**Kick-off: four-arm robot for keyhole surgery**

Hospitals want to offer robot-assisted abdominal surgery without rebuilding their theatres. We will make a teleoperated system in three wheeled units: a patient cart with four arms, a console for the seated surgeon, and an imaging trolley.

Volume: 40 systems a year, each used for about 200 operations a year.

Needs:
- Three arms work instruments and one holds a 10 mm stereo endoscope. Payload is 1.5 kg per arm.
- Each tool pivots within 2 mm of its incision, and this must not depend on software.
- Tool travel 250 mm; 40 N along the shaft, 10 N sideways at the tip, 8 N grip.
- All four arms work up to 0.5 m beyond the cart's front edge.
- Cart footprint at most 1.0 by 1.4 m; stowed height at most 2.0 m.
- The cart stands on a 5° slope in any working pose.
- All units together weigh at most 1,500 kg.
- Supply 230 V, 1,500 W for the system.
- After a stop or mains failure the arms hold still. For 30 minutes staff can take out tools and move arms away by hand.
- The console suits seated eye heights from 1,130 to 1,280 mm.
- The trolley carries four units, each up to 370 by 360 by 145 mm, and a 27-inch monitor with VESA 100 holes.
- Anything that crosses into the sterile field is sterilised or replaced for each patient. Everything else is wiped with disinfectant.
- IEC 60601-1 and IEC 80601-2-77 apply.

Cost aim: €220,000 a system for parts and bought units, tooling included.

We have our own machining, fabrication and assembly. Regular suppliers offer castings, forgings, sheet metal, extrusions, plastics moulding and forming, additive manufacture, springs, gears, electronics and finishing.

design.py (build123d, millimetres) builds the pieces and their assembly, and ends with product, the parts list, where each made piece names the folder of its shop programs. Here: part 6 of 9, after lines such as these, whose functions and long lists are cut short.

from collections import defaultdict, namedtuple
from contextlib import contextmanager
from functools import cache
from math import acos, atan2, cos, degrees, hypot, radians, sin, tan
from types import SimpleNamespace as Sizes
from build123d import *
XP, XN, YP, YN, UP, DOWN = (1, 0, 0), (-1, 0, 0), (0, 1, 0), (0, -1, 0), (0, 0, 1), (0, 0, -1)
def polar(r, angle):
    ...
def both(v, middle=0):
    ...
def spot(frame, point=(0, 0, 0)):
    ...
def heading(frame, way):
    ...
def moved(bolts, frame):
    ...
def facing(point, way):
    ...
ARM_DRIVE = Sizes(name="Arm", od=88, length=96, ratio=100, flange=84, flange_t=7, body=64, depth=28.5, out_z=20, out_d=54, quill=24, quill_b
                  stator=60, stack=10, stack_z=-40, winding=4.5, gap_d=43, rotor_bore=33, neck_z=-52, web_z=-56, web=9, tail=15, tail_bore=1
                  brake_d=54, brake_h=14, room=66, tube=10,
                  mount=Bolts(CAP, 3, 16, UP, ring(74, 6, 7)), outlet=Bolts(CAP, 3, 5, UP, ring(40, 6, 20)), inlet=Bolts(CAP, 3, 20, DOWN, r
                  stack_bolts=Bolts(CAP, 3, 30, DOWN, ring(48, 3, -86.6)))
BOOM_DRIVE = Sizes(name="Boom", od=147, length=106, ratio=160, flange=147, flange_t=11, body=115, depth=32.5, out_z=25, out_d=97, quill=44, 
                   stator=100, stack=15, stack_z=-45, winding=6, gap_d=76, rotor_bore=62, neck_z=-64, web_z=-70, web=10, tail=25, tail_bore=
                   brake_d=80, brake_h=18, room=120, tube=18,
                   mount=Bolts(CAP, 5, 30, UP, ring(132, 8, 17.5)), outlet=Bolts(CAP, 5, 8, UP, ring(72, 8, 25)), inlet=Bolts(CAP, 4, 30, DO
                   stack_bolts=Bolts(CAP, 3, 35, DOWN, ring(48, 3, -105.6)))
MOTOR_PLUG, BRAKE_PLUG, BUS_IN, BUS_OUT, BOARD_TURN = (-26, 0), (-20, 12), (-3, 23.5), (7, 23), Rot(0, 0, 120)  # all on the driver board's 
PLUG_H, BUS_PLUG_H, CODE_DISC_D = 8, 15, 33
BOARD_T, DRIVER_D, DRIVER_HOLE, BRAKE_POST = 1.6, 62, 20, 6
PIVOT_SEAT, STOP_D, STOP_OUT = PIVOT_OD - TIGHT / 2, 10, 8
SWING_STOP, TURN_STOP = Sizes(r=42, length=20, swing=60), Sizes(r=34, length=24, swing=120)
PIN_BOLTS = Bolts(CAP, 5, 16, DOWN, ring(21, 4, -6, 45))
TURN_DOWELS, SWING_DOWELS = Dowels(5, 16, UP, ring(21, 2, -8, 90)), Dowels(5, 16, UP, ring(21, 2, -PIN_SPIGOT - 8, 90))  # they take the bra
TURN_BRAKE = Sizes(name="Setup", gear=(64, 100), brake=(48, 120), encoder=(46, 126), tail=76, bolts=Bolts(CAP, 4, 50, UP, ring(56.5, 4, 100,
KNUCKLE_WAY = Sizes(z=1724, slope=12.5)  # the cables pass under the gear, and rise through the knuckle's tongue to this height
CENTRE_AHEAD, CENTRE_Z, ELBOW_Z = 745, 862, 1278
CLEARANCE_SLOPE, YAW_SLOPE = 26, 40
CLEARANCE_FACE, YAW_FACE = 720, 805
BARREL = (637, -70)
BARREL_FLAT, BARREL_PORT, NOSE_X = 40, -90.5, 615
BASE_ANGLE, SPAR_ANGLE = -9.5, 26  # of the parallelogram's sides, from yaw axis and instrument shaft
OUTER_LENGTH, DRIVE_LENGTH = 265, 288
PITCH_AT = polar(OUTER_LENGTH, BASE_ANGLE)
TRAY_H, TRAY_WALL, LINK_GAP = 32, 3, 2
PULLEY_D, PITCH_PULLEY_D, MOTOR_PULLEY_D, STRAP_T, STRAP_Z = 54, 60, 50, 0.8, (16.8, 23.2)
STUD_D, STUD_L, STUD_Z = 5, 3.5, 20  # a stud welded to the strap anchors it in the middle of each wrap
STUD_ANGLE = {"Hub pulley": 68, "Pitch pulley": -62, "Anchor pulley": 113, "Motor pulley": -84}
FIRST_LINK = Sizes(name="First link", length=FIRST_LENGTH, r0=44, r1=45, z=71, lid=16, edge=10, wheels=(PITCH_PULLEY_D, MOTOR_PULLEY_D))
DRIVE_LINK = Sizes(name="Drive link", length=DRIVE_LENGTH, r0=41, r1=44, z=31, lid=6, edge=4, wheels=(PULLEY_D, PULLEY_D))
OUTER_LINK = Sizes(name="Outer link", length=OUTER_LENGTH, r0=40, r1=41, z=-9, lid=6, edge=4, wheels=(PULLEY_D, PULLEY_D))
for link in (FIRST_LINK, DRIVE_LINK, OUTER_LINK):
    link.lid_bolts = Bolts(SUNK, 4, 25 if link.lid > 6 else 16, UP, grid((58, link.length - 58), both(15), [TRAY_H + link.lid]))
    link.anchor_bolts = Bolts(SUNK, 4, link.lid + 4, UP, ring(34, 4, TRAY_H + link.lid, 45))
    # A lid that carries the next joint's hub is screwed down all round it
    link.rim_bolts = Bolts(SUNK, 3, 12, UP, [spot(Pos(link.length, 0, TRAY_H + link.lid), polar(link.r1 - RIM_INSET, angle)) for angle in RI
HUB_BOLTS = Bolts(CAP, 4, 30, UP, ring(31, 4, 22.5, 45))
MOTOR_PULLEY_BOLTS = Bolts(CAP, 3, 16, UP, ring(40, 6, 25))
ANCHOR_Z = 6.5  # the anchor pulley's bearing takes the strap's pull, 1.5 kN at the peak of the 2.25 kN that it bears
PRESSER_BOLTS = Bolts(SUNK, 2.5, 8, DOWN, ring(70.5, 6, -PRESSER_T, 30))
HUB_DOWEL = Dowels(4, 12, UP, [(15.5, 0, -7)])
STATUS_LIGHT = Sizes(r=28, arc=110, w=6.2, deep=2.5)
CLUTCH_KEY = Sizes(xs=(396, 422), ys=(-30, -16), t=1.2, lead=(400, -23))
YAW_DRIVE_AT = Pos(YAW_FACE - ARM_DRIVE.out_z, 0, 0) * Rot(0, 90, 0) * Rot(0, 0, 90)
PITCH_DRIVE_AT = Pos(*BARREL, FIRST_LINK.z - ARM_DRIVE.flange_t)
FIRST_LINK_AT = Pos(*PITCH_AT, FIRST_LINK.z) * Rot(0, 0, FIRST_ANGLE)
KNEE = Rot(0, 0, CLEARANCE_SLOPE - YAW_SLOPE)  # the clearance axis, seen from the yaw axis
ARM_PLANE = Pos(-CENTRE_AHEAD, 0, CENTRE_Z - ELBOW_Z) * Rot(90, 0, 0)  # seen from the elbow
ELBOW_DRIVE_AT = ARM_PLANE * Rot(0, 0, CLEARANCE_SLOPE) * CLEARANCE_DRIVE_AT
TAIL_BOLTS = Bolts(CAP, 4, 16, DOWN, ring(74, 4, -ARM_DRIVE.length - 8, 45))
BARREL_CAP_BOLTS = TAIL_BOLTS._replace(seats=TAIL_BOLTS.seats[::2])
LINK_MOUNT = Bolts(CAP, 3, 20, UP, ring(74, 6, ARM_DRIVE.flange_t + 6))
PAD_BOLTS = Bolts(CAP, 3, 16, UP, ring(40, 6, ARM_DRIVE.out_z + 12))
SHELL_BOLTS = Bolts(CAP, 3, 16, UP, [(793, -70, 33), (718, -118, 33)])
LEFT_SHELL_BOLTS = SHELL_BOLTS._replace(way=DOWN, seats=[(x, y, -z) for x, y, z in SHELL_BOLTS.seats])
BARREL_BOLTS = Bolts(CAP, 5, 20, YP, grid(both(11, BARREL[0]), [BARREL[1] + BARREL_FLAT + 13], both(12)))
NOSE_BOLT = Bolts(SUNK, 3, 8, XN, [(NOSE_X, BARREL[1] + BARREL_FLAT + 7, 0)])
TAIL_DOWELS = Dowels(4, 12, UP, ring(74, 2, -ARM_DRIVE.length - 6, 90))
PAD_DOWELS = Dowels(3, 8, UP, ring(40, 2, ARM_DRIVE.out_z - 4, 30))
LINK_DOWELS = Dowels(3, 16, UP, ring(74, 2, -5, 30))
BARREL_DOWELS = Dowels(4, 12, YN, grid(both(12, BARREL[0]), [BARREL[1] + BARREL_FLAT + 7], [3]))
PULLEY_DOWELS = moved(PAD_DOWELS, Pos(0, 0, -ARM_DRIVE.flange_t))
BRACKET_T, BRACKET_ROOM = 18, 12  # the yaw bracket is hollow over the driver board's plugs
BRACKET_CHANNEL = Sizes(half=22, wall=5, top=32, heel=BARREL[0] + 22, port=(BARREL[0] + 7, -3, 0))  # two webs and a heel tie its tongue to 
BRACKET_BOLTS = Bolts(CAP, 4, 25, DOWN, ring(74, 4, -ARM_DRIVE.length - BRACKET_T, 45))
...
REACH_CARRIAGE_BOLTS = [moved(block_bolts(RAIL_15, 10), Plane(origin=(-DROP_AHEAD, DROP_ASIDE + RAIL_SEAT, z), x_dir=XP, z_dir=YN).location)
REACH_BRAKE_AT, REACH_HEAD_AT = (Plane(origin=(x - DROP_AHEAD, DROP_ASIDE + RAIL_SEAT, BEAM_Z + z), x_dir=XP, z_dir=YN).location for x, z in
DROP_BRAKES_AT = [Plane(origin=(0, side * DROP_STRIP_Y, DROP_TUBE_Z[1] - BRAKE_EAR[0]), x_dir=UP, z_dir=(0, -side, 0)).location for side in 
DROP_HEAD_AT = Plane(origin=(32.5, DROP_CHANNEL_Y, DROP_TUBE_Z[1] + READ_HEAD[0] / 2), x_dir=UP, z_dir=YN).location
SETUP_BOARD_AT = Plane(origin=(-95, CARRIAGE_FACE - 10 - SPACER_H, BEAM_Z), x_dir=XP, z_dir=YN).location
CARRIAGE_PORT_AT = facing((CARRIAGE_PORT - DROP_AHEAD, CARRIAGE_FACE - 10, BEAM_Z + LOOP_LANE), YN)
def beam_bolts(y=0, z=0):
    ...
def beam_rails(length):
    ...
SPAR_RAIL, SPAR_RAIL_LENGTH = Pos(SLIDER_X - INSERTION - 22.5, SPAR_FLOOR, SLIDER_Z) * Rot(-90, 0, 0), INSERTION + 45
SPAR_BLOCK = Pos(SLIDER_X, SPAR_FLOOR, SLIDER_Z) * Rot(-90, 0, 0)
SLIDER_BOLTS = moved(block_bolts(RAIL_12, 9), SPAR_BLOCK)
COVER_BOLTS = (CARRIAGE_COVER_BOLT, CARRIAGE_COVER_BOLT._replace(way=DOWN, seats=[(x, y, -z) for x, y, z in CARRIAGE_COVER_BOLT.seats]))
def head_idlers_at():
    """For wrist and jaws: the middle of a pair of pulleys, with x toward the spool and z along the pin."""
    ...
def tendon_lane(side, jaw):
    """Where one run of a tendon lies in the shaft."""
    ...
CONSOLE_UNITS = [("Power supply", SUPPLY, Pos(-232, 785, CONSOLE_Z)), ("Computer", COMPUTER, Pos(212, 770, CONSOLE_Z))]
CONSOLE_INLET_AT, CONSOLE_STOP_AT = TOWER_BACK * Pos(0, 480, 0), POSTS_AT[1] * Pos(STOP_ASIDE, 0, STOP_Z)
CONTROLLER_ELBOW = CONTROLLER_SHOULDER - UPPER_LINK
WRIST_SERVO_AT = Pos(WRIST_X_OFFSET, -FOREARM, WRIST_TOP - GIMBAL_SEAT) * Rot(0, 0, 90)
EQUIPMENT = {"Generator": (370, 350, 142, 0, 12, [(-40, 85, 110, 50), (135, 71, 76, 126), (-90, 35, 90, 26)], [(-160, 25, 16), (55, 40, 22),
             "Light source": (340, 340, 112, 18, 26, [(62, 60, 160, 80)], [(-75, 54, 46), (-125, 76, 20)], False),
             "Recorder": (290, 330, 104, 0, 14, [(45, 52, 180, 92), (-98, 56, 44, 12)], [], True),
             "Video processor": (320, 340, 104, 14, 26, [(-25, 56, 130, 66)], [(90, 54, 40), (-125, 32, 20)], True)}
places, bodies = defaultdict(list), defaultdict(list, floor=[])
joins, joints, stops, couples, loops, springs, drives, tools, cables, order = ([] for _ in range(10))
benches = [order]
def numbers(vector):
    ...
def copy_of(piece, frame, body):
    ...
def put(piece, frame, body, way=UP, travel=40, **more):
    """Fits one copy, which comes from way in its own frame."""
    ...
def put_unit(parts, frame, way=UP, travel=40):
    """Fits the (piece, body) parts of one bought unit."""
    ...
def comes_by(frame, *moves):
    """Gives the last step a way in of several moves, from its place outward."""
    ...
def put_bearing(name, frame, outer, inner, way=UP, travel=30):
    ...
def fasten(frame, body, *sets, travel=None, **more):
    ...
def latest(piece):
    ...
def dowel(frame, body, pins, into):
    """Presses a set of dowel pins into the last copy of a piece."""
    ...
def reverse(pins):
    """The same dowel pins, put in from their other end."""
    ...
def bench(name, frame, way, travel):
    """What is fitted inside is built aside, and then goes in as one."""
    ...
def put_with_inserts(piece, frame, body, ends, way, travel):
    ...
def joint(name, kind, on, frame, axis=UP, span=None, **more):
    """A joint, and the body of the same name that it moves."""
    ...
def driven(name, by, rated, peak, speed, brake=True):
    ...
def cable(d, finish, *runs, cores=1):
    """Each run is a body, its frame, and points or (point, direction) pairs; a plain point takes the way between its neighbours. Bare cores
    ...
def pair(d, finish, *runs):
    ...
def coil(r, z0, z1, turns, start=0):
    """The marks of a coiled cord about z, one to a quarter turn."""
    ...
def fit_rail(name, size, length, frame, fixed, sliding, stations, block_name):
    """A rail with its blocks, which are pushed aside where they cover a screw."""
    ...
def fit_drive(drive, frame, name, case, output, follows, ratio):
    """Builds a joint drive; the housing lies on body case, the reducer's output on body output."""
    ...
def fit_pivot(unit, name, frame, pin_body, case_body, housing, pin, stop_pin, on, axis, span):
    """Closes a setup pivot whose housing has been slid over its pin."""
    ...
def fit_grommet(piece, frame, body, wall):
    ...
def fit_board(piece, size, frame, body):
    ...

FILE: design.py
def fit_chain(n, chain):
    """Beam, reach carriage and drop; gives the frames of beam and drop."""
    swing, reach, drop = f"swing {n}", f"reach {n}", f"drop {n}"
    beam = Pos(*chain.pivot, 0) * Rot(0, 0, chain.swing) * Pos(0, chain.crank * BEAM_OFFSET, BEAM_Z)
    post = beam * Pos(chain.carriage + DROP_AHEAD, -DROP_ASIDE, -BEAM_Z)
    station = chain.carriage - (chain.beam - BEAM_RAIL_LENGTH - 6)
    lane = beam * beam_rails(chain.beam)[0] * Pos(0, BEAM_RAIL_Z, 0)
    foot_of = lambda at: post * Pos(0, 0, DROP_Z[0] - at.position.Z) * at
    hand = "Left" if chain.crank > 0 else "Right"
    fairing = put(f"{hand} fairing", Pos(*chain.pivot, 0) * Rot(0, 0, chain.swing), swing, XP, 110)
    joins.append([fairing, f"{hand} knuckle-{len(places[hand + ' fairing'])}", "glue"])
    with bench(f"beam {n}", beam, XP, 60):
        tube = put("Outer beam" if chain.beam == OUTER_BEAM else "Inner beam", beam, swing)
        fit_grommet("Slide grommet", beam * facing((chain.beam - LOOP_PORT, RAIL_SEAT, -LOOP_Z), YN), swing, tube)
        reach_strip, scale = put("Reach brake strip", lane, swing), put("Reach scale", lane * Pos(0, REACH_SCALE_Z, 0), swing)
        joins.extend([part, tube, "glue"] for part in (reach_strip, scale))  # a structural epoxy
        guides = [fit_rail("Beam rail", RAIL_15, BEAM_RAIL_LENGTH, beam * at, swing, reach, [station], "Setup rail block") for at in beam_rails(chain.beam)]
        put("Beam cap", beam * Pos(chain.beam, 0, 0), swing, XP)
        fasten(beam * Pos(chain.beam, 0, 0), swing, BEAM_CAP_BOLTS)
        with bench(f"reach carriage {n}", post, YN, 40):
            fit_grommet("Slide grommet", post * CARRIAGE_PORT_AT, reach, put("Reach carriage", post, reach))
            dowel(post, reach, DROP_DOWELS, "Reach carriage")
            reach_brake = put("Reach brake", post * REACH_BRAKE_AT, reach, DOWN)
            put("Read head", post * REACH_HEAD_AT, reach, DOWN)
            fasten(post, reach, moved(REACH_BRAKE_BOLTS, REACH_BRAKE_AT), moved(REACH_HEAD_BOLTS, REACH_HEAD_AT))
        fasten(post, reach, *REACH_CARRIAGE_BOLTS)
        with bench(f"drop {n}", post, XP, 30):
            put("Drop tube", post, drop)
            rails = [fit_rail("Drop rail", RAIL_15, DROP_RAIL_LENGTH, post * at, drop, reach, [DROP_BLOCK_Z - DROP_RAIL_Z], "Setup rail block") for at in DROP_RAILS]
            drop_brakes = [put("Drop brake", post * at, drop, XP) for at in DROP_BRAKES_AT]
            put("Read head", post * DROP_HEAD_AT, drop, XP)
            fasten(post, drop, moved(DROP_HEAD_BOLTS, DROP_HEAD_AT), *[moved(DROP_BRAKE_BOLTS, at) for at in DROP_BRAKES_AT])
            with bench(f"drop housing {n}", post, UP, 300):
                housing = put("Drop housing", post, reach)
                drop_strips = [put("Drop brake strip", foot_of(at), reach, XP, 370) for at in DROP_BRAKES_AT]
                joins.extend([part, housing, "glue"] for part in (*drop_strips, put("Drop scale", foot_of(DROP_HEAD_AT), reach, XP, 370)))
            fasten(post, reach, *DROP_BLOCK_BOLTS)
            with bench(f"balancer {n}", post, UP, 230):
                put("Drop cap", post, reach)
                put_unit([("Balance spring", reach), ("Balance spring end", drop)], post, DOWN)
                fasten(post, reach, BALANCER_BOLTS)
            fasten(post, drop, STRIP_END_BOLTS, travel=45)
            wedge = put("Drop wedge", post, reach, XP)
            fasten(post, reach, DROP_CAP_BOLTS, WEDGE_BOLTS)
            for side in (-1, 1):
                joins.append([put("Release button", post * facing((DROP_BUTTON[0], side * 43, DROP_BUTTON[1]), (0, side, 0)), reach), wedge, "clamp"])
        fasten(post, reach, DROP_BOLTS)
        fit_board("Setup board", SETUP_BOARD, post * SETUP_BOARD_AT, reach)
        put("Reach cover", post, reach, YN, 60)
        fasten(post, reach, *REACH_COVER_BOLTS)
    fasten(beam, swing, beam_bolts())
    put("Root cover", beam, swing, YN, 18)
    fasten(beam, swing, ROOT_COVER_BOLTS)
    first = RAIL_STOP + RAIL_15.block_l / 2 - station
    for name, on, (guide, slider), axis, span, brake in ((reach, swing, guides[0], XP, (first, first + SETUP_REACH), [reach_brake, reach_strip]), (drop, reach, rails[0], UP, DROP, [drop_brakes[0], drop_strips[0]])):
        joint(name, "slide", on, post * Pos(0, 0, DROP_BLOCK_Z), axis, span, holds_by=brake, **({"after": ROOM_FOR[name]} if name in ROOM_FOR else {}))
        stops.extend({"joint": name, "at": end, "between": [slider, guide]} for end in span)
    return beam, post


def fit_elbow(n, elbow, collar, turn):
    """Elbow, clearance drive and turn pivot."""
    body, at = f"turn {n}", elbow * ELBOW_DRIVE_AT
    piece = put("Elbow", elbow, body)
    stop_pin = put("Turn stop pin", elbow * Pos(TURN_STOP.r, 0, STOP_OUT - TURN_STOP.length), body)
    joins.append([stop_pin, piece, "press"])
    dowel(elbow, body, TURN_DOWELS, "Elbow")
    pin = put("Turn pin", elbow, body)
    fasten(elbow, body, PIN_BOLTS)
    joins.append([put("Elbow cover", elbow, body, DOWN, 110), piece, "glue"])
    with bench(f"clearance drive {n}", at, UP, 110):
        motor = fit_drive(ARM_DRIVE, at, f"clearance {n}", body, f"clearance {n}", f"clearance {n}", -ARM_DRIVE.ratio)
        dowel(at, body, reverse(TAIL_DOWELS), "Arm drive housing")
    fasten(at, body, TAIL_BOLTS, travel=70)
    housing = put("Turn collar", collar, f"drop {n}", UP, 110)
    fit_pivot(TURN_BRAKE, body, collar, body, f"drop {n}", housing, pin, stop_pin, f"drop {n}", UP, both(TURN_STOP.swing, -turn))
    driven(joint(f"clearance {n}", "hinge", body, at, UP, both(45)), motor, 24, 42, 30)


def fit_spar(n, spar):
    body, carriage, spindle = f"spar {n}", f"insertion {n}", f"insertion screw {n}"
    joint(carriage, "slide", body, spar * SPAR_BLOCK, XN, (0, INSERTION))
    joint(spindle, "hinge", body, spar * Pos(BLOCK_X[0], *SCREW_AT), XP)
    fit_grommet("Spar grommet", spar * facing((LUG_WAY, SPAR_FLOOR, CABLE_LANE), YP), body, put("Spar", spar, body))
    dowel(spar, body, LUG_DOWELS, "Spar")
    put("Spar lug", spar, body, YN)
    fasten(spar, body, LUG_BOLTS)
    fit_rail("Spar rail", RAIL_12, SPAR_RAIL_LENGTH, spar * SPAR_RAIL, body, carriage, [INSERTION + 22.5], "Spar rail block")
    low, high = (spar * Pos(x, 0, 0) for x in BLOCK_X)
    with bench(f"spindle {n}", spar, YP, 50):
        screw, nut = put_unit([("Insertion screw", spindle), ("Insertion nut", carriage)], spar)
        put("Slider", spar, carriage, XN, 350)
        fasten(spar, carriage, NUT_BOLTS)
        with bench(f"spindle motor {n}", spar, XP, 30):
            put("Screw block", high, body)
            motor = put_unit([("Insertion motor", body), ("Insertion motor shaft", spindle)], high, XP)
            fasten(high, body, SPINDLE_MOTOR_BOLTS)
        outer, inner = put_bearing("Screw bearing", low * Pos(3, *SCREW_AT) * ALONG_X, body, spindle, DOWN)
        foot = put("Screw block", low, body, XN)
    for frame in (low, high):
        fasten(frame, body, BLOCK_BOLTS)
    fasten(spar, carriage, SLIDER_BOLTS)
    joins.extend([[motor[1], screw, "clamp"], [outer, foot, "press"], [inner, screw, "press"]])
    couples.append({"follows": spindle, "drive": carriage, "ratio": 180, "between": [screw, nut], "unit": True})
    driven(carriage, motor, 50, 120, 150)
    put("Spar cover", spar, body, YP)
    fasten(spar, body, SPAR_COVER_BOLTS)
    put("Carriage frame", spar, carriage, YP)
    fasten(spar, carriage, CARRIAGE_BOLTS)
    motors = {}
    for k, (y, z) in reversed(list(enumerate(SPOOLS, 1))):
        at = spar * Pos(0, y, z) * Rot(90, 0, 0)
        channel = joint(f"spool {n}{'abcd'[k - 1]}", "hinge", carriage, at * Pos(CARRIAGE_X[1], 0, 0), XP)
        motors[channel] = put_unit([("Tool motor", carriage), ("Tool motor shaft", channel)], at)
        comes_by(spar, (-14, 0, 0), (0, 0, 2 * z))
        fasten(at, carriage, TOOL_MOTOR_BOLTS)
        seat = at * Pos(DISC_SPRING.seat, 0, 0) * ALONG_X
        springs.append({"copy": put("Coupling spring", seat, channel, UP, 15), "from": [channel, numbers(spot(seat))], "to": [channel, numbers(spot(at, (DISC_FLANGE[0], 0, 0)))]})
    put("Carriage board", spar * Plane(origin=(407, -35, 0), x_dir=UP, z_dir=XN).location, carriage, YP, 50)
    fasten(spar, carriage, CARRIAGE_BOARD_BOLTS)
    cover = put("Carriage cover", spar, carriage, YP, 60)
    fasten(spar, carriage, *COVER_BOLTS)
    joins.append([put("Clutch key", spar, carriage, UP, 10), cover, "glue"])
    dowel(spar, carriage, ADAPTER_DOWELS, "Carriage frame")
    dowel(spar, body, CLAMP_DOWELS, "Spar")
    put("Cannula clamp", spar, body, YP)
    fasten(spar, body, CLAMP_BOLTS)
    return dict(sorted(motors.items()))


def fit_adapter(n, spar, motors):
    """The sterile adapter is clipped onto the finished arm."""
    carriage = f"insertion {n}"
    with bench(f"adapter {n}", spar, XP, 60):
        floor = put("Adapter floor", spar, carriage)
        for (y, z), channel in zip(SPOOLS, motors):
            put("Adapter disc", spar * Pos(0, y, z) * ALONG_X, channel, UP, 20)
        adapter = put("Sterile adapter", spar, carriage, XP)
    joins.extend([[adapter, floor, "weld"], [adapter, latest("Carriage cover"), "snap"]])  # an ultrasonic weld
    return adapter


def fit_cannula(n, spar, kind):
    """The cannula goes into its mount from the front; the jaw and its cam lever shut it in."""
    body, shaft_at, jaw_body, lever_body = f"spar {n}", spar * ALONG_X, f"cannula jaw {n}", f"cannula lever {n}"
    with bench(f"cannula {n}", spar, YP, 30):
        bowl, tube = put("Cannula bowl", shaft_at, body), put(f"{kind} cannula", shaft_at, body, DOWN)
        band, seal = put("Cannula sleeve", shaft_at, body, DOWN, 130), put(f"{kind} cannula seal", shaft_at, body)
    jaw = put("Cannula jaw", spar, jaw_body, UP, 15)
    dowel(spar, body, HINGE_PIN, "Cannula clamp")
    stud, lever = put_unit([("Cam lever stud", body), ("Cam lever", lever_body)], spar * CAM_AT, UP, 24)
    joins.extend([[tube, bowl, "weld"], [band, bowl, "glue"], [seal, bowl, "press"]])  # a laser weld
    joint(lever_body, "hinge", body, spar * CAM_AT, XP, (0, 90), holds_by=[lever, stud])
    joint(jaw_body, "hinge", body, spar * Pos(CLAMP_MIDDLE, *JAW_HINGE), XP, (0, JAW_SWING), holds_by=[lever, jaw], after={lever_body: 90})
    stops.extend({"joint": name, "at": end, "between": between} for name, end, between in
                 ((lever_body, 0, [lever, jaw]), (lever_body, 90, [lever, stud]), (jaw_body, 0, [jaw, band]), (jaw_body, JAW_SWING, [jaw, lever])))

def fit_instrument(n, spar, motors, adapter, scope):
    carriage, shaft_at = f"insertion {n}", spar * ALONG_X
    kind = "Endoscope" if scope else "Instrument"
    fit_cannula(n, spar, kind)
    roll = joint(f"roll {n}", "hinge", carriage, shaft_at * Pos(0, 0, ADAPTER_X), UP, both(180 if scope else 270))
    channels = list(motors)
    with bench(f"tool {n}", spar, XP, 160):
        put(f"{kind} base", spar, carriage)
        if not scope:
            with bench(f"shaft {n}", shaft_at, DOWN, 40):
                with bench(f"shaft weld {n}", shaft_at, DOWN, 40):
                    shaft, clevis = put("Instrument shaft", shaft_at, roll), put("Clevis", shaft_at, roll, DOWN)
                plug = put("Shaft seal", shaft_at, roll, UP, 520)
                joins.append([put("Shaft insulation", shaft_at, roll, UP, 500), shaft, "press"])  # shrunk on, once the clevis is welded
        pulley = put(f"{kind} roll pulley", shaft_at, roll)
        if not scope:
            seat, race = put_unit([("Roll bearing housing washer", carriage), ("Roll bearing shaft washer", roll)], shaft_at * Pos(0, 0, ROLL_TOP), UP, 10)
            with bench(f"idlers {n}", spar, XP, 30):
                bridge = put_with_inserts("Idler block", shaft_at, carriage, beyond(IDLER_BLOCK_BOLTS, INSTRUMENT_X[0] - ADAPTER_X), UP, 30)
                for at in head_idlers_at():
                    for z in both(IDLER_T / 2 + 0.05):
                        put("Idler", shaft_at * at * Pos(0, 0, z), carriage, XP, 14)
                    joins.append([put("Wrist pin", shaft_at * at * Pos(0, 0, -2.5), carriage, UP, 12), bridge, "glue"])
            fasten(shaft_at, carriage, IDLER_BLOCK_BOLTS)
            joins.extend([[race, pulley, "glue"], [seat, bridge, "glue"]])
        for (y, z), split_at, channel in zip(SPOOLS, SPOOL_SPLIT, channels[:1] if scope else channels):
            at = spar * Pos(0, y, z) * ALONG_X
            put("Roll spool" if channel == channels[0] else "Spool", at, channel)
            with bench(f"collar of {channel}", at, UP, 20):
                put("Tension collar", at * Pos(0, 0, split_at), channel)
                put("Set screw M3x3", at * facing((SPINDLE_D / 2 + 2.98, 0, split_at + 5), XP), channel, UP, 5)
        cover = put_with_inserts(f"{kind} cover", spar, carriage, beyond(INSTRUMENT_BOLTS, INSTRUMENT_X[0] - ADAPTER_X), XP, 60)
        fasten(spar, carriage, INSTRUMENT_BOLTS)
        ends = [(roll, 0.59)]
        if scope:
            shaft = put("Endoscope", shaft_at, roll, UP, 560)
            joins.append([put("Camera head", shaft_at, roll), shaft, "clamp"])
            tools.append({"on": shaft, "at": numbers(spot(spar, (-30, 0, 0))), "payload_kg": 1.5})
        else:
            joins.append([put("HF pin", shaft_at * Pos(0, HF_PIN.y, 0), carriage, UP, 20), cover, "glue"])
            cable(HF_LEAD.d, "red silicone", (carriage, shaft_at, ((0, HF_PIN.y + HF_PIN.tail / 2, 531), YP), ((1.5, -3, 531), YP), ((*HF_LEAD.way, 527), DOWN), ((*HF_LEAD.way, 490), DOWN)),
                  (roll, shaft_at, ((*HF_LEAD.end, SHAFT_X[0] + 13), DOWN), ((*HF_LEAD.end, SHAFT_X[0] + 6), DOWN)))  # loose in the shaft, where it twists with the roll
            wrist = joint(f"wrist {n}", "hinge", roll, shaft_at * Pos(0, 0, WRIST_X), XP, both(80), after={carriage: 100})
            link = put("Wrist link", shaft_at, wrist, DOWN)
            for z in (GUIDE_X, WRIST_X):
                for x in (side * lane for lane in WRIST_LANES for side in (-1, 1)):
                    put("Idler", shaft_at * Pos(x, 0, z) * ALONG_X, roll, YP, 8)
                joins.append([put("Wrist pin", shaft_at * Pos(-3.75, 0, z) * ALONG_X, roll), clevis, "press"])
            ends.append((wrist, 1.39))
            for side, turn in (("a", 0), ("b", 180)):
                at = shaft_at * Rot(0, 0, turn) * Plane(origin=(0, 0, JAW_X), x_dir=DOWN, z_dir=YP).location
                name = joint(f"jaw {n}{side}", "hinge", wrist, at, UP, both(90), after={carriage: 100})
                put("Jaw", at, name, YP, 10)
                ends.append((name, 1.44))
            jaw_pin = put("Jaw pin", shaft_at * Pos(0, -2.75, JAW_X) * Rot(-90, 0, 0), wrist)
            joins.extend([[plug, shaft, "press"], [clevis, shaft, "weld"], [jaw_pin, link, "press"]])
            tools.append({"on": shaft, "at": numbers(spot(spar, (SHAFT_X[0], 0, 0))), "payload_kg": 1.5})
            cable(1.2, "clear", (carriage, shaft_at, ((0, 0, INSTRUMENT_X[1] - 9), DOWN), ((1.4, 1.5, 528), DOWN), ((1.4, 1.5, 490), DOWN)), (roll, shaft_at, ((0, 0, SHAFT_X[0] + 13), DOWN)))  # the flush tube
    comes_by(spar, (160, 0, 0), (0, 60, 0))
    joins.extend([[pulley, shaft, "glue"], [cover, adapter, "snap"]])  # the glue is an epoxy that bears the autoclave
    for (name, ratio), channel, (y, z), split_at, idlers, jaw in zip(ends, channels, SPOOLS, SPOOL_SPLIT, [None, *head_idlers_at()], (0, 0, 1, -1)):
        # The controller adds three quarters of the wrist's angle to each jaw's, because their tendons wrap its pulleys
        couples.append({"follows": channel, "drive": name, "ratio": round(1 / ratio, 2), "cable": True})
        driven(name, motors[channel], round(TENDON_YIELD * 0.3 / ratio, 2), round(TENDON_YIELD * 0.45 / ratio, 2), 360 if name == roll else 300, False)
        spool = Vector(-z, y, 0)
        out = spool.normalized()
        for side in (-1, 1):  # a tendon is a loop: one run pays out while the other winds in
            across, level = out.cross(Vector(UP)) * side, Vector(0, 0, split_at + side)
            start = spool + across * 4.25 + level
            if name == roll:
                way = (across * 3 - spool).normalized()
                cable(TENDON, "steel", (channel, shaft_at, (start, way)), (roll, shaft_at, (across * 7.25 + out + level, way)))
                continue
            idler, lane, x, wrap = idlers.position + across * (IDLER_T / 2 + 0.05), tendon_lane(side, jaw), side * WRIST_LANES[side == jaw], side * IDLER_R
            over = idler + Vector(0, 0, IDLER_R)
            hub, groove = side * (JAW_GROOVE.root + TENDON) / 2, jaw * JAW_GROOVE.z
            slant = groove + 0.2 * side * (side == jaw) - wrap
            guided = ((x, wrap, WRIST_X), DOWN), ((0.7 * x + 0.3 * hub, wrap + 0.47 * slant, WRIST_X - 3), (0, slant, -5)), ((0.36 * x + 0.64 * hub, wrap + slant, JAW_X + 3.6), DOWN)
            tip = [(roll, shaft_at, ((x, -wrap, GUIDE_X), DOWN), ((x, 0, (GUIDE_X + WRIST_X) / 2), (0, wrap, -1.2))), (wrist, shaft_at, *guided), (name, shaft_at, ((hub, groove, JAW_X), DOWN))] if jaw else \
                  [(name, shaft_at, ((0, 3.1 * side, WRIST_X + 0.5), DOWN), ((0, 3.05 * side, WRIST_X - 3), DOWN))]
            cable(TENDON, "steel", (channel, shaft_at, (start, over - start)), (carriage, shaft_at, (over, -out), (idler - out * IDLER_R, DOWN)),
                  (roll, shaft_at, ((*lane, SHAFT_X[0] + 13), DOWN), ((*lane, SHAFT_X[0] - 3), DOWN)), *tip)


def put_pulley(piece, d, frame, body):
    with bench(f"{piece.lower()} {len(places[piece]) + 1}", frame, UP, 60):
        pulley = put(piece, frame, body)
        stud = put("Strap stud", frame * Rot(0, 0, STUD_ANGLE[piece]) * Pos(d / 2 - STUD_L - 0.15, 0, STUD_Z) * ALONG_X, body, UP, 10)
        if piece == "Motor pulley":
            dowel(frame, body, reverse(PULLEY_DOWELS), piece)
    joins.append([stud, pulley, "press"])
    return pulley


def fit_arm(n, elbow, yaw, pitch, scope):
    shoulder = elbow * ARM_PLANE * Rot(0, 0, YAW_SLOPE)
    arm = shoulder * Rot(yaw, 0, 0)
    knee_at, yaw_at, pitch_at = elbow * ELBOW_DRIVE_AT, arm * YAW_DRIVE_AT, arm * PITCH_DRIVE_AT
    upper, first, second, third, last, wheel = (f"{name} {n}" for name in ("clearance", "yaw", "pitch", "outer link", "spar", "pitch pulley"))
    with bench(f"strut {n}", knee_at, UP, 40):
        put("Shoulder strut", shoulder, upper)
        for pad in (knee_at, shoulder * YAW_DRIVE_AT):
            dowel(pad, upper, reverse(PAD_DOWELS), "Shoulder strut")
    fasten(knee_at, upper, PAD_BOLTS)
    put("Front shoulder shell", shoulder, upper, heading(KNEE, XN), 60)
    with bench(f"yaw drive {n}", arm, XN, 40):
        yaw_motor = fit_drive(ARM_DRIVE, yaw_at, first, first, upper, first, ARM_DRIVE.ratio)
    places["Arm reducer output"][-1] = shoulder * YAW_DRIVE_AT
    fasten(shoulder * YAW_DRIVE_AT, upper, PAD_BOLTS)
    put("Rear shoulder shell", shoulder, upper, XP)
    comes_by(shoulder, (48, 0, 0), (0, 0, 110))
    fasten(shoulder, upper, SHELL_BOLTS, LEFT_SHELL_BOLTS)
    dowel(yaw_at, first, reverse(TAIL_DOWELS), "Arm drive housing")
    put("Yaw bracket", arm, first, XN)
    fasten(yaw_at, first, BRACKET_BOLTS)
    dowel(arm, first, BARREL_DOWELS, "Yaw bracket")

    spar = arm * Rot(0, 0, pitch)
    fold = pitch - SPAR_ANGLE
    frames = [arm * Pos(*polar(DRIVE_LENGTH, fold), OUTER_LINK.z) * Rot(0, 0, BASE_ANGLE),
              arm * Pos(*PITCH_AT, DRIVE_LINK.z) * Rot(0, 0, fold + 180) * Pos(-DRIVE_LENGTH, 0, 0), arm * FIRST_LINK_AT]
    hubs_at = [spar * LUG_HUB_AT, frames[0] * Pos(OUTER_LENGTH, 0, DRIVE_LINK.z - OUTER_LINK.z), frames[1] * Pos(DRIVE_LENGTH, 0, FIRST_LINK.z - DRIVE_LINK.z)]
    wheels = []
    with bench(f"links {n}", arm, YN, 40):  # stacked from the spar outward
        motors = fit_spar(n, spar)
        for link, frame, hub_at, child, body, parent in zip((OUTER_LINK, DRIVE_LINK, FIRST_LINK), frames, hubs_at, (last, third, second), (third, second, first), (second, first, None)):
            dowel(hub_at, child, HUB_DOWEL, ("Spar lug", "Outer link lid", "Drive link lid")[len(wheels)])
            with bench(f"{link.name.lower()} tray {n}", frame, UP, 60):
                tray = put(f"{link.name} tray", frame, body)
                outer, inner = put_bearing("Link bearing", frame, body, child, DOWN)
                put("Presser ring", frame, body, DOWN)
                fasten(frame, body, PRESSER_BOLTS)
            hub = put_pulley("Pitch pulley" if link is FIRST_LINK else "Hub pulley", link.wheels[0], hub_at, child)
            fasten(hub_at, child, HUB_BOLTS)
            joins.extend([[outer, tray, "press"], [inner, hub, "press"]])
            end = frame * Pos(link.length, 0, 0)
            if parent:
                with bench(f"{link.name.lower()} anchor {n}", frame, UP, 60):
                    other = put_pulley("Anchor pulley", PULLEY_D, frames[len(wheels) + 1] * Pos(0, 0, OUTER_LINK.z - DRIVE_LINK.z) * Rot(0, 0, 120 * len(wheels)), parent)
                    outer, inner = put_bearing("Arm tail bearing", end * Pos(0, 0, ANCHOR_Z), body, parent, DOWN)
                joins.extend([[outer, tray, "glue"], [inner, other, "press"]])  # the strap pulls one way on the outer ring, which a retaining compound holds
            else:
                with bench(f"pitch drive {n}", arm, DOWN, 30):
                    pitch_motor = fit_drive(ARM_DRIVE, pitch_at, second, first, wheel, wheel, -ARM_DRIVE.ratio)
                    put("Barrel cap", pitch_at, first, DOWN)
                    fasten(pitch_at, first, BARREL_CAP_BOLTS)
                dowel(pitch_at, first, LINK_DOWELS, "Pitch housing")
                fasten(pitch_at, first, LINK_MOUNT)
                other = put_pulley("Motor pulley", MOTOR_PULLEY_D, pitch_at * Pos(0, 0, ARM_DRIVE.flange_t), wheel)
                fasten(pitch_at * Pos(0, 0, ARM_DRIVE.flange_t), wheel, MOTOR_PULLEY_BOLTS)
            strap = copy_of(f"{link.name} strap", frame, body)
            benches[-1].append({"put": [strap], "in_place": "wound"})
            wheels.append((hub, other, strap))
            if link is OUTER_LINK:
                put(f"{link.name} lid", frame, body, UP, 50)
            else:
                with bench(f"{link.name.lower()} lid {n}", frame, UP, 50):
                    put(f"{link.name} lid", frame, body)
                    plate = put("Anchor plate", frame, body, DOWN)
                    fasten(frame, body, link.anchor_bolts)
                joins.append([plate, wheels[-2][1], "glue"])  # retaining compound takes the hexagon's play
            fasten(frame, body, link.lid_bolts)
            if parent:
                fasten(frame, body, link.rim_bolts)
    joins.append([put("Status light", frames[2], first, UP, 10), latest("First link lid"), "glue"])
    fasten(arm, first, BARREL_BOLTS)
    put("Nose cover", arm, first, YP, 120)
    fasten(arm, first, NOSE_BOLT)

    driven(joint(first, "hinge", upper, yaw_at, UP, both(120, -yaw)), yaw_motor, 24, 42, 60)
    driven(joint(second, "hinge", first, frames[2], UP, both(70, 84 - pitch)), pitch_motor, 28, 50, 60)
    joint(third, "hinge", second, frames[1])
    joint(last, "hinge", third, frames[0])
    joint(wheel, "hinge", first, pitch_at)
    for (hub, other, strap), follows, leader in zip(wheels[:2], (last, third), (third, second)):
        couples.append({"follows": follows, "drive": leader, "ratio": -1, "between": [hub, other], "belt": strap})
    hub, other, strap = wheels[2]
    couples.append({"follows": wheel, "drive": second, "between": [other, hub], "belt": strap})
    return Sizes(elbow=elbow, knee=knee_at, shoulder=shoulder, yaw=yaw_at, arm=arm, pitch=pitch_at, links=frames, spar=spar, motors=motors, scope=scope)


# ================================================================ Wiring
SHEATH, LEAD, RIBBON = "black rubber", "grey silicone", "orange plastic"


def tube_end(drive):
    return board_z(drive) - 8


def plugged(drive, plug, come=(0, 0)):
    """The last bend of a bus cable, which comes across from a place and goes into a plug of the driver board."""
    face, end = board_z(drive) - BOARD_T, Vector(spot(BOARD_TURN, plug))
    way, level = (end - Vector(*come)).normalized(), lambda z: Vector(0, 0, face - z)
    return (end - way * 6 + level(BUS_PLUG_H + 3.5), way), (end + level(BUS_PLUG_H - 2.5), UP), (end + level(0), UP)


def to_board(drive, plug=BUS_IN, y=0):
    """The way out of a drive's tube, round to a bus plug on its board."""
    return ((0, y, tube_end(drive) + 3), DOWN), ((0, y, tube_end(drive) - 5), DOWN), *plugged(drive, plug, (0, y))


def backward(marks):
    return [(point, -Vector(way)) for point, way in reversed(marks)]


def wire_chain(n, chain, beam, post, arm):
    """From the junction box by the setup board to the elbow. At the reach the cables roll in a loop round the brake, and in the drop they are coiled."""
    swing, reach, drop, turn = (f"{name} {n}" for name in ("swing", "reach", "drop", "turn"))
    side, x, y = chain.crank, chain.pivot[0], chain.pivot[1] - HUB_Y
    channel, knuckle = Plane(origin=(0, HUB_Y, HUB_Z[0] + 6), x_dir=(x, y, 0), z_dir=UP).location, Pos(*chain.pivot, 0) * Rot(0, 0, chain.swing)
    board = lambda px, py, way: (reach, post * SETUP_BOARD_AT, ((px, py, BOARD_T), way))
    above = lambda *marks: (reach, post * SETUP_BOARD_AT, *marks)
    round_pin = side * (90 + (side * (degrees(atan2(-y, -x)) - chain.swing) - 90) % 360 / 2)
    port, bend, lane = chain.beam - LOOP_PORT, (chain.carriage + chain.beam) / 2 - 1, LOOP_LANE

    def reach_loop(shift, depth):
        y, way = RAIL_SEAT - depth, knuckle * Pos(KNUCKLE_X + 56, side * BEAM_OFFSET, KNUCKLE_WAY.z + shift) * Rot(0, -KNUCKLE_WAY.slope, 0)
        return ((swing, way, ((-120, side * 5, 0), (4, -side, 0)), ((-90, 0, 0), XP), ((4, 0, 0), XP)),
                (swing, beam, ((port - 24, 10 - shift, -LOOP_Z), XP), ((port + shift, RAIL_SEAT + 5, -LOOP_Z), YN), ((port + 19, y, -lane), XP), ((bend, y, -lane), XP), ((bend + lane, y, 0), UP), ((bend, y, lane), XN)),
                (reach, beam * Pos(chain.carriage + CARRIAGE_PORT, 0, 0), ((19, y, lane), XN), ((-shift, RAIL_SEAT - RAIL_15.top - 4, lane), YN), ((-shift, RAIL_SEAT - RAIL_15.top - 22, lane), YN)))

    def drop_coil(shift):
        marks, z, x, y = coil(15.5, 1675 - 3 * shift, 1445 - 3 * shift, 6, 180), BEAM_Z + 46 + shift, 1.2 * shift - 20, DRUM_WELL.half - 4.5
        return ((reach, post, ((DROP_X[0] - 13, 14, z), XP), ((DROP_X[0] + 2, 14, z), XP), ((-36, 21, z - 1), (3, 3, -1)), ((x - 4, y, z - 9), (1, 0, -1)), ((x, y, z - 24), DOWN), ((x, y, 1728), DOWN), (x / 2, 19, 1700), *marks[:12]),
                (drop, post, *marks[12:]))

    cable(5, SHEATH, ("hub", JUNCTION_AT, ((JUNCTION[0] / 2, -x / 12, 15), XP)),
          ("hub", channel, ((36, 0, 12), (3, 0, -1)), ((70, 0, 0), XP), ((hypot(x, y) - 52, 0, 0), XP), ((hypot(x, y) - 37, 0, 15), UP)),
          (swing, knuckle, ((*polar(39, round_pin), BEAM_Z - 33), (*polar(1, round_pin - 90 * side), 0))), *reach_loop(1.6, 11), above(((-24, 16, 21), XP)), board(-8, 16, DOWN))
    cable(3.3, LEAD, (swing, knuckle, ((*polar(32, side * 125), BEAM_Z - 39), (*polar(1, side * 125), 0)), ((*polar(37.5, side * 90), BEAM_Z - 39), XP)), *reach_loop(-2.6, 15.5), above(((-30, 8, 17), (1, -1, 0))), board(-18, -2, DOWN), cores=6)
    cable(5, SHEATH, board(8, 16, UP), above(((14, 32, 19), (1, 2, 0))), *drop_coil(-2.4), (turn, arm.elbow, ((0, 0, TURN_BRAKE.encoder[1] + 4), DOWN), ((0, 0, -14), DOWN)),
          (turn, arm.knee, plugged(ARM_DRIVE, BUS_IN)[-1]))
    terminals = ELBOW_Z + TURN_BRAKE.encoder[1]
    cable(4, LEAD, board(18, -2, UP), above(((22, 16, 12), YP), ((24, 36, 13), YP)), *drop_coil(2.4), (drop, post, ((*polar(19.5, 230), terminals), DOWN)), cores=9)
    # That cord's cores for the drop's brakes and read head go on from spare terminals of the turn brake
    heel = (-BRAKE_SIZE[0] / 2, 0, 21)
    for angle, at, end, cores in ((-90, DROP_BRAKES_AT[0], heel, 2), (100, DROP_BRAKES_AT[1], heel, 2), (55, DROP_HEAD_AT, (0, READ_HEAD[1] / 2, 12), 4)):
        cable(2, LEAD, (drop, post, ((*polar(19.5, angle), terminals), UP), ((*polar(29.5, angle), terminals + 25), UP), ((*polar(29.5, angle), spot(at, end)[2] - 14), UP), spot(at, end)), cores=cores)
    for k, (at, end) in enumerate(((REACH_BRAKE_AT, (-BRAKE_SIZE[0] / 2, 0, 21)), (REACH_HEAD_AT, (-READ_HEAD[0] / 2, 0, 21)))):
        behind = -DROP_AHEAD - 35 - at.position.X
        cable(1.8, LEAD, (reach, post * at, (end, XN), ((behind, 0, 21.5), XN), ((behind - 7, -2, 29), UP)), above(((-50, 30 * k - 4, 10), (1, -k, 0)), ((-30, -12, 13), XP)), board(-18, -16 + 2 * k, DOWN), cores=2 + 2 * k)
    for y in both(25):
        pair(1.5, LEAD, board(y / 4, 41, UP), above(((y / 4 + 9, 44, 12), XP)),
             (reach, post, ((DROP_X[0] - 13, 14 + y / 7, BEAM_Z + 47), XP), ((DROP_X[0] + 8, 14 + y / 7, BEAM_Z + 47), XP), *[((x, LEAD_WAY + y / 25, DROP_Z[1] - 1), XP) for x in both(24, BALANCE.at[0])],
              (25, 5 + y / 25, 1788), ((38, y / 25, 1777), XP), ((DROP_X[1] - 6, y / 25, 1775), XP),
              ((DROP_X[1] + 2, y / 25, 1775), XP), ((DROP_BUTTON[0], y / 2, 1750), DOWN), ((DROP_BUTTON[0], y / 2, DROP_BUTTON[1] + 15), DOWN), ((DROP_BUTTON[0], y, DROP_BUTTON[1]), (0, y, 0))))
    for k in range(BALANCE.strips):  # the balance spring's strips lie face to face
        (x, y, z), ply = BALANCE.at, (k + 0.5) * BALANCE.t
        cable(BALANCE.t, "steel", (reach, post, ((x + BALANCE.coil / 2 - ply, y, z), DOWN)), (drop, post, ((STRIP_X + 1 - ply, y, STRIP_END[1]), DOWN)))


def wire_arm(n, arm):
    """The drive bus goes in and out of each driver board, on two cores a pole beside the fieldbus's pair, and on to the carriage."""
    turn, upper, first, second, third, spar, carriage = (f"{name} {n}" for name in ("turn", "clearance", "yaw", "pitch", "outer link", "spar", "insertion"))
    cable(3.9, SHEATH, (turn, arm.knee, *backward(to_board(ARM_DRIVE, BUS_OUT))),
          (upper, arm.knee, ((0, 0, ARM_DRIVE.out_z - 3), UP)), (upper, arm.shoulder * KNEE, ((CLEARANCE_FACE - 9, -1, 15), UP), ((CLEARANCE_FACE - 9, 14, 29), YP), (CLEARANCE_FACE - 7, 48, 27)),
          (upper, arm.shoulder, (712, -109, 26), (752, -85, 26), (YAW_FACE - 2, -48, 27), ((YAW_FACE + 9, -14, 29), YP), ((YAW_FACE + 9, 1, 15), DOWN), ((YAW_FACE - 3, 0, 0), XN)),
          (first, arm.yaw, *to_board(ARM_DRIVE)), cores=6)
    port = PITCH_DRIVE_AT.position.Z + BARREL_PORT
    cable(3.9, SHEATH, (first, arm.yaw, *backward(plugged(ARM_DRIVE, BUS_OUT)), ((-3, 0, -ARM_DRIVE.length - BRACKET_T + 2), DOWN)),
          (first, arm.arm, ((BRACKET_CHANNEL.heel, -3, 0), XN), ((*BRACKET_CHANNEL.port[:2], -19), DOWN), ((BARREL[0] + 2, -18, port), YN), ((BARREL[0], BARREL[1] + 33, port), YN)),
          (first, arm.pitch, ((-3, 23, -97), (-1, -2, -4)), *plugged(ARM_DRIVE, BUS_IN, (-6, 18))), cores=6)
    r, under, far = STATUS_LIGHT.r, TRAY_H - 2.5, FIRST_LINK.length
    pair(1.2, LEAD, (first, arm.pitch, *backward(to_board(ARM_DRIVE, BUS_OUT, 2))),
         (first, arm.links[2], ((far, 2, 23), UP), ((far - 7, 2, under), XN), ((50, 3, under), XN), ((0, r, under), XN), ((1 - r, 7, under), YN), ((-r, 0, TRAY_H + 3), UP), ((-r, 0, TRAY_H + FIRST_LINK.lid - STATUS_LIGHT.deep), UP)))
    runs = [(first, arm.pitch, *backward(to_board(ARM_DRIVE, BUS_OUT)))]
    for link, frame, body in zip((FIRST_LINK, DRIVE_LINK, OUTER_LINK), reversed(arm.links), (first, second, third)):
        x, over = link.length, TRAY_H + (-3 if link is OUTER_LINK else 1.5)
        start = [((x, 0, 23), UP), ((x - 7, 0, 29), XN)] if link is FIRST_LINK else [((x, 0, 9), DOWN), ((x - 5, 0, 4.6), XN), ((x - 40, 0, 5), XN)]
        runs.append((body, frame, *start, ((85, 0, over), XN), ((5, 0, over), XN), ((0, 0, over - 5), DOWN)))

    def spar_loop(z, pin):
        """The carriage's cables are bonded side by side, and roll as one flat loop in the lane between the rail block and the wall."""
        low, high, x = SPAR_FLOOR + 4, SPAR_FRONT - 3, SLIDER_X + z + 1
        return [(spar, arm.spar, ((275, low, z), XP), ((SLIDER_X, low, z), XP), ((SLIDER_X + 11, (low + high) / 2, z), YP), ((SLIDER_X, high, z), XN)),
                (carriage, arm.spar, ((x + 6, high, z), XN), ((x, high, z + 6), UP), ((x, SPAR_FRONT + 2, SLIDER_Z), YP), ((397, -21, pin), YP), (socket(pin), XP))]

    lane, socket = CABLE_LANE, lambda z: (407 - BOARD_T, -13, z)
    cable(2.2, RIBBON, *runs, (spar, arm.spar, ((*SPAR_PIVOT, lane + 6), DOWN), ((LUG_WAY, SPAR_PIVOT[1] + 8, lane), YP), ((LUG_WAY, SPAR_FLOOR - 1, lane), YP)), *spar_loop(lane, -19), cores=4)
    for d, cores, z, back, pin in ((1.8, 4, -26.3, 3.6, -2), (1.2, 1, -21.3, 1.4, 19)):  # the insertion motor's winding and brake, and its encoder's sheathed lead
        floor, x = SPAR_FLOOR + 1.3, BLOCK_X[0] + 8 - back
        cable(d, RIBBON, (spar, arm.spar, ((515 + 2 * back, SCREW_AT[0], SCREW_AT[1] - 11), DOWN), ((505, -68, -3), XN), ((478, floor, back), XN), ((x + 9, floor, back), XN), ((x, floor, -10), DOWN), ((x + 12, SPAR_FLOOR + 4, z), XP)),
              *spar_loop(z, pin), cores=cores)
    for y, z in SPOOLS:  # each tool motor's winding, and its encoders' sheathed lead
        for cores, pin, aside in ((2, y * z / -80 - 2, -2), (1, 19 + y * z / -200, 2)):
            cable(1.2, RIBBON, (carriage, arm.spar, (socket(pin), XN), (398.5, -11, (pin + z) / 2), ((406, -6, z + aside + y / 20), XP), ((CARRIAGE_X[1] - 60, y, z + aside), XP)), cores=cores)
    pair(1.2, RIBBON, (carriage, arm.spar, ((*CLUTCH_KEY.lead, SPAR_W / 2 - CLUTCH_KEY.t), DOWN), ((*CLUTCH_KEY.lead, 26), DOWN), (socket(22), XP)))
    if arm.scope:  # the camera's cable and the light guide hang free side by side, and run over the floor to the video processor and the light source
        hang = [(-146, -572, 1410), (-114, -612, 1392), (-104, -680, 1330), (-88, -800, 1220), (-98, -880, 1100), (-156, -900, 930), (-226, -860, 808), (-298, -800, 697), (-394, -680, 532), (-460, -520, 370), (-480, -440, 200)]
        for d, start, aside, unit, shelf in ((7, (618, 0, 0), 0, "Video processor", 2), (5, (LIGHT_POST.z[1], 0, -LIGHT_POST.x), -7, "Light source", 0)):
            z, x = SHELF_Z[shelf] + 50, 60 - 3 * aside
            cable(d, "dark grey rubber", (f"roll {n}", arm.spar, (start, XP)), ("floor", Pos(aside / 2, -aside, -aside), *hang), ("floor", Pos(aside, 0, d / 2), ((-500, -280, 0), YP), (-620, 260, 0)),
                  ("floor", TROLLEY, ((x + 90, 380, d / 2), (-1, -1, 0)), ((x, 270, 200), UP), ((x, 260, z - 120), UP), ((x, EQUIPMENT[unit][1] - 195, z), YN)))


def terminal(size, x=0):
    return x, size[1] / 2 - 10, size[2] + 10


def lug(frame):
    return "floor", frame, ((12, 0, 10), DOWN)

def wire_cart():
    here = Location()
    (_, _, left), (_, _, right), (_, _, supply), (_, _, computer), (_, _, contactor), (_, _, converter) = CART_UNITS
    leave = lambda frame, size, x=0: ("floor", frame, (terminal(size, x), UP))
    meet = lambda frame, size, x=0: ("floor", frame, (terminal(size, x), DOWN))
    board = lambda x, y, way=UP: ("floor", CART_BOARD_AT, ((x, y, BOARD_T), way))
    via = lambda *points: ("floor", here, *points)
    rear, port = COLUMN_Y[1], lambda x, z, way: via(*[((x, COLUMN_Y[1] - 5 + 10 * k * way[1], 200 + z), way) for k in (-1, 1)])
    for k, finish in enumerate(("brown plastic", "blue plastic", "green plastic")):  # live, neutral and earth
        x = 3 * k - 3
        cable(2.6, finish, via(((x, rear, 560), YN), ((x + 25, 116, 520), DOWN), ((x + 25, 116, 240), DOWN)), port(x, 8, YP), via((130 + x, 175, 230), (150 + x, -150, 230)),
              meet(supply, SUPPLY, 40 + 2 * x) if k < 2 else lug(CART_EARTH_AT))
    cable(2.6, "green plastic", leave(supply, SUPPLY, 46), via((120, -258, 215)), lug(CART_EARTH_AT))
    for k, finish in enumerate(("red silicone", "black silicone")):
        x = 12 * k - 6
        cable(5, finish, leave(supply, SUPPLY, x), via((x * 28, -200, 285), (x * 40, -30, 308)), meet(right if k else left, BATTERY, -x * 4))
        cable(5, finish, leave(right if k else left, BATTERY, x * 4), via((x * 48, 60, 308), (x * 30 + 40, 240, 280)), meet(contactor, CONTACTOR, x))
        cable(5, finish, leave(left, BATTERY, x), via((-250, x - 40, 312), (-130, x - 195, 305), (130, x - 195, 305), (250, x - 40, 312)), meet(right, BATTERY, x))
        cable(4, finish, leave(left, BATTERY, 6 * x), via((-280 + 2 * x, 80, 304), (-200 + 2 * x, 300, 260)), meet(converter, CONVERTER, x - 14))
        cable(4, finish, leave(contactor, CONTACTOR, 2 * x), via((85 - x, 355, 215)), board(51 - 7 * k, 9, DOWN))
    cable(4, "red silicone", leave(contactor, CONTACTOR), via((80, 362, 228)), board(44, 21, DOWN))
    pair(2, LEAD, leave(contactor, CONTACTOR, -15), via((70, 375, 200)), board(27, 28, DOWN))
    cable(5, SHEATH, leave(converter, CONVERTER, 6), via((-150, 340, 215), (-172, 150, 205), (-172, -200, 205), (-90, -350, 215)), meet(computer, COMPUTER, -30))
    pair(5, SHEATH, leave(converter, CONVERTER, 18), via((-85, 385, 190), (10, 330, 185)), board(26, -20, DOWN))
    cable(3, "yellow plastic", via(((8, rear, 560), YN), ((28, 110, 520), DOWN), ((28, 110, 250), DOWN)), port(-7, -4, YP), via((-60, 205, 190), (-160, 150, 212), (-150, -300, 215)), meet(computer, COMPUTER, 30))  # the link's fibres
    pair(3, LEAD, via(((-8, rear, 560), YN), ((-8, 116, 520), DOWN), ((-8, 116, 250), DOWN)), port(8, -3, YP), via((10, 240, 180)), board(0, -18, DOWN))  # and its pair to the console's stop button
    cable(5, SHEATH, leave(computer, COMPUTER), via((-130, -300, 225), (-150, 150, 220)), board(-45, 15, DOWN))
    for side, wheel, (foot, hind) in zip((-1, 1), WHEELS_AT, (STABILISERS_AT[:2], STABILISERS_AT[2:])):
        cable(6, SHEATH, board(side * 40, -28), via((side * 120, 270, 180), (side * 225, 250, 185)), ("floor", wheel, ((7, 0, 48), DOWN)))
        cable(4, SHEATH, leave(computer, COMPUTER, side * 40), via((side * 160, -410, 240), (side * 290, -420, 285)), ("floor", foot, ((0, 0, 150), DOWN)))
        cable(4, SHEATH, leave(computer, COMPUTER, side * 22), via((side * 150, -385, 270), (side * 370, -250, 290), (side * 385, 30, 295)), ("floor", hind, ((0, 0, 150), DOWN)))
    cable(6, SHEATH, board(-12, -28), port(-6, 0, YN), via(((-6, LIFT_SCREW.motor[0] / 2, 200), YN)))
    for side in (-1, 1):  # the stop loop, out and back
        cable(1.5, LEAD, board(1.25 + 1.25 * side, -28), port(side, -9, YN),
              via(((2 * side - 26, 112, 240), UP), ((2 * side - 20, 112, HANDLE_Z - 40), UP), ((2 * side, rear - 10, HANDLE_Z), YP), ((4 * side, rear + 50, HANDLE_Z - 12), YP), ((7 * side, rear + 80, HANDLE_Z + 8), UP)))
    for side, (x, y, z) in zip((-1, 1), STICKS_AT):
        cable(2, LEAD, leave(computer, COMPUTER, 10 + 3 * side), via((-145, -300, 240 + side), (-155, 150, 238 + side), (-60, 200, 208 + side)), port(7 * side, 6.5, YN),
             via(((2 * side - 18, 112, 250), UP), ((2 * side - 12, 112, HANDLE_Z - 40), UP), ((3 * side, rear - 10, HANDLE_Z - 5), YP), ((x, rear + 80, HANDLE_Z), YP), ((x, y, z - 18), UP)), cores=4)
    lamp = RING_LIGHT[0] - RING_LIGHT[1] / 2 + 4
    pair(3, LEAD, leave(computer, COMPUTER, -12), via((-140, -300, 232), (-150, 150, 230), (-60, 200, 200)), port(5, -7, YN),
         via((55, 108, 250), (84, 60, 345), (66, -80, 355), ((0, -122, 420), UP), ((0, -122, lamp - 25), UP), ((0, COLUMN_Y[0] + 10, lamp), YN), ((0, COLUMN_Y[0] - 5, lamp), YN)))
    for side in (-1, 1):  # the lift motor's brake output frees the rail clamps too
        pair(2, LEAD, via(((8 * side, LIFT_SCREW.motor[0] / 2, 216), YP), ((8 * side, 92, 216), YP), ((24 * side, 106, 222), (4 * side, 0, 1)), ((80 * side, 110, 270), UP), ((94 * side, 118, 400), UP), ((94 * side, 118, LIFT_CLAMP_Z - 8), UP),
                          ((side * (LIFT_RAIL_X + RAIL_CLAMP[1] / 2), 118, LIFT_CLAMP_Z), (-side, 0, 0))))
    cable(2.4, LEAD, via(((14, LIFT_SCREW.motor[0] / 2, 210), YP), ((14, 96, 210), YP), ((30, 112, 216), (4, 0, 1)), ((80, 116, 266), UP), ((*GUARD_LEAD, 400), UP), ((*GUARD_LEAD, COLLAR_Z[1] + WIPER_T), UP)), cores=4)

    def mast(y):
        """The boom's cables share a self-supporting flat sleeve, which rolls as a standing loop in front of the mast."""
        (x0, y0, z0), (x1, y1, z1), (px, py) = spot(LIFT_BAR_AT * BAR_CLIPS_AT[1], clip_eye(12)), spot(MAST_CLIP_AT, clip_eye(12)), MAST_PORT
        top, snug = z1 + LIFT[1] / 2 + 10, Pos(*((0.4 * y, 3.2) if y else (0, -2.4)))
        return (via(((30, 104 + y, 235), (2, -1, 2)), ((88, 45, 262 + y), YN), ((88, -50, 280 + y), (0, -3, 1))),
                ("floor", snug, ((x0, y0, 380), UP), ((x0, y0, z0), UP), ((x0, y0, top), UP), (((x0 + x1) / 2, y0, top + (x0 - x1) / 2), XN)),
                ("lift", snug, ((x1, y1 - 4, top), DOWN), ((x1, y1, z1), DOWN), ((x1, y1, MAST_Z[0] - 18), DOWN), ((px, (y1 + py) / 2, MAST_Z[0] - 40), YP), ((px, py, MAST_Z[0] - 18), UP), ((px, py, 1230), UP)),
                ("lift", here, ((0, y, MAST_PLUG - 10), UP)))

    in_ram, stretch = Pos(46, 0, BOOM_Z - 4) * Rot(90, 0, 0), coil(21.5, 385, 535, 6, 270)  # the trunk is coiled for the boom's reach
    cable(7, SHEATH, board(16, -28), port(5, 1, YN), *mast(0), ("boom swing", SWING_DRIVE_AT, ((0, 0, tube_end(BOOM_DRIVE)), DOWN)),
          ("boom swing", here, ((0, 0, FRAME_FLOOR + 18), UP), ((12, -26, 1873), (2, -3, 0.4)), *[(spot(BOOM_BAR_AT * at, clip_eye(7)), YN) for at in BAR_CLIPS_AT]), ("boom swing", in_ram, *stretch[:12]),
          ("boom reach", in_ram, *stretch[12:]), ("boom reach", here, ((62, -575, 1915), (0, -2, 1)), ((20, -645, 1962), (-1, -3, 0.5)), ((0, HUB_Y + 22, 1970), YN)),
          ("hub", HUB_DRIVE_AT, ((0, 1, tube_end(BOOM_DRIVE) + 12), UP), ((0, 0, 60), UP)), ("hub", JUNCTION_AT, (terminal(JUNCTION), DOWN)))
    cable(4, SHEATH, board(11, -28), port(-5, -7, YN), *mast(5.6),
          ("boom swing", here, ((0, 5.6, FRAME_FLOOR + 16), UP), ((0, 30, 1862), YP), ((0, BOOM_Y[1] + 25, 1850), YP), ((0, 250, BOOM_Z - REACH_SCREW.motor[0] / 2), UP)))
    cable(2.4, LEAD, board(13.5, -28), port(-0.5, -4, YN), *mast(-5.3), ("boom swing", SWING_DRIVE_AT, *to_board(BOOM_DRIVE, y=5.3)), cores=4)
    cable(2.4, LEAD, ("hub", JUNCTION_AT, (terminal(JUNCTION, -6), UP)), ("hub", HUB_DRIVE_AT, ((0, 6, 60), DOWN)), ("boom reach", HUB_DRIVE_AT, *to_board(BOOM_DRIVE, y=6)), cores=4)
    pair(2, LEAD, ("hub", JUNCTION_AT, (terminal(JUNCTION, -12), UP)), ("hub", here, (-5, -825, 1738), ((0, LASER_Y, HUB_Z[0] + 35), DOWN)))
    cable(6, "dark grey rubber", ("floor", INLET_AT, (terminal(INLET), UP)), via((0, 400, 480), (40, 540, 200), ((200, 640, 3), XP)),  # the link to the console: two fibres and the stop loop's pair
          ("floor", CONSOLE, ((-200, 1000, 3), XP), ((0, 960, 300), UP)), ("floor", CONSOLE * CONSOLE_INLET_AT, (terminal(INLET), DOWN)))


def wire_controller(hand, at, centre, frames):
    yaw, shoulder, elbow = (f"{hand} hand {name}" for name in ("yaw", "shoulder", "elbow"))
    side, z = (1 if hand == "right" else -1), SUPPORT_Z
    cable(4, SHEATH, ("floor", CONSOLE * CONSOLE_UNITS[1][2], (terminal(COMPUTER, 10 * side), UP)),
          ("floor", CONSOLE, ((TOWER_W / 2 + 10, 770 + 3 * side, 283), XN), ((TOWER_W / 2 - 12, 770 + 3 * side, 283), XN), ((20 * side, 790, 380), UP), ((5 * side, 800, 1190), UP), ((2 * side, TOWER_Y[1] - 4, 1240), YP),
           ((17 * side, TOWER_Y[1] + 10, 1238), (side, 0, 0))),
          ("floor", at, ((-48 * side, TOWER_Y[1] + 5 - CONTROLLER_AT[1], 1235), (side, 0, 0)), ((0, 160, z + 45), YN), ((0, SERVO.d / 2, z + 35), YN)))
    for x in both(50):
        cable(3.6, LEAD, ("floor", at, ((x / 25, SERVO.d / 2, z + 24), YP), ((x / 25, 45, z + 6), DOWN)), (yaw, at, ((x / 25, 45, z - 14), DOWN), ((x * 0.7, 44, z - 70), DOWN), ((x, 0, CONTROLLER_SHOULDER + SERVO.d / 2), DOWN)), cores=4)
    lane, groove, low = UPPER_BAR.xs[1] + 6, FOREARM_BAR.xs[1] + 2, CONTROLLER_ELBOW + 4.5
    cable(2.3, LEAD, (yaw, at, ((40, -10, CONTROLLER_SHOULDER - 28.3), DOWN)), (shoulder, at, ((lane, 0, CONTROLLER_SHOULDER - 42), DOWN), ((lane, 0, low + 16), DOWN), ((lane, -20, low + 1.5), YN)),
          (elbow, at, ((groove, -46, low), YN), ((groove, 8 - FOREARM, low), YN), (spot(WRIST_SERVO_AT, (0, 0, -GIMBAL_SERVO.length)), UP)), cores=4)
    for k, (size, frame) in enumerate(zip(GIMBAL_LINKS.values(), frames), 1):
        tip, middle = GIMBAL_SERVO.reach - GIMBAL_SEAT - GIMBAL_GAP - size.drop - size.deep, size.reach + GIMBAL_SEAT + GIMBAL_SERVO.length / 2
        cable(1.7, RIBBON, (f"{hand} gimbal {k}", centre * frame, ((GIMBAL_SERVO.shaft / 2, 0, tip - 1), XP), ((size.reach, 0, -size.drop - size.deep / 2), XP),
                            ((middle, 0, 6 - size.drop), UP), ((middle, 0, -GIMBAL_SERVO.d / 2), UP)), cores=4)
    cable(1.3, RIBBON, (f"{hand} gimbal 4", centre * frames[-1], ((0, 0, 12.5), DOWN), ((0, 0, -32), DOWN)), cores=3)  # the pinch sensor's lead, through the motor's hollow shaft
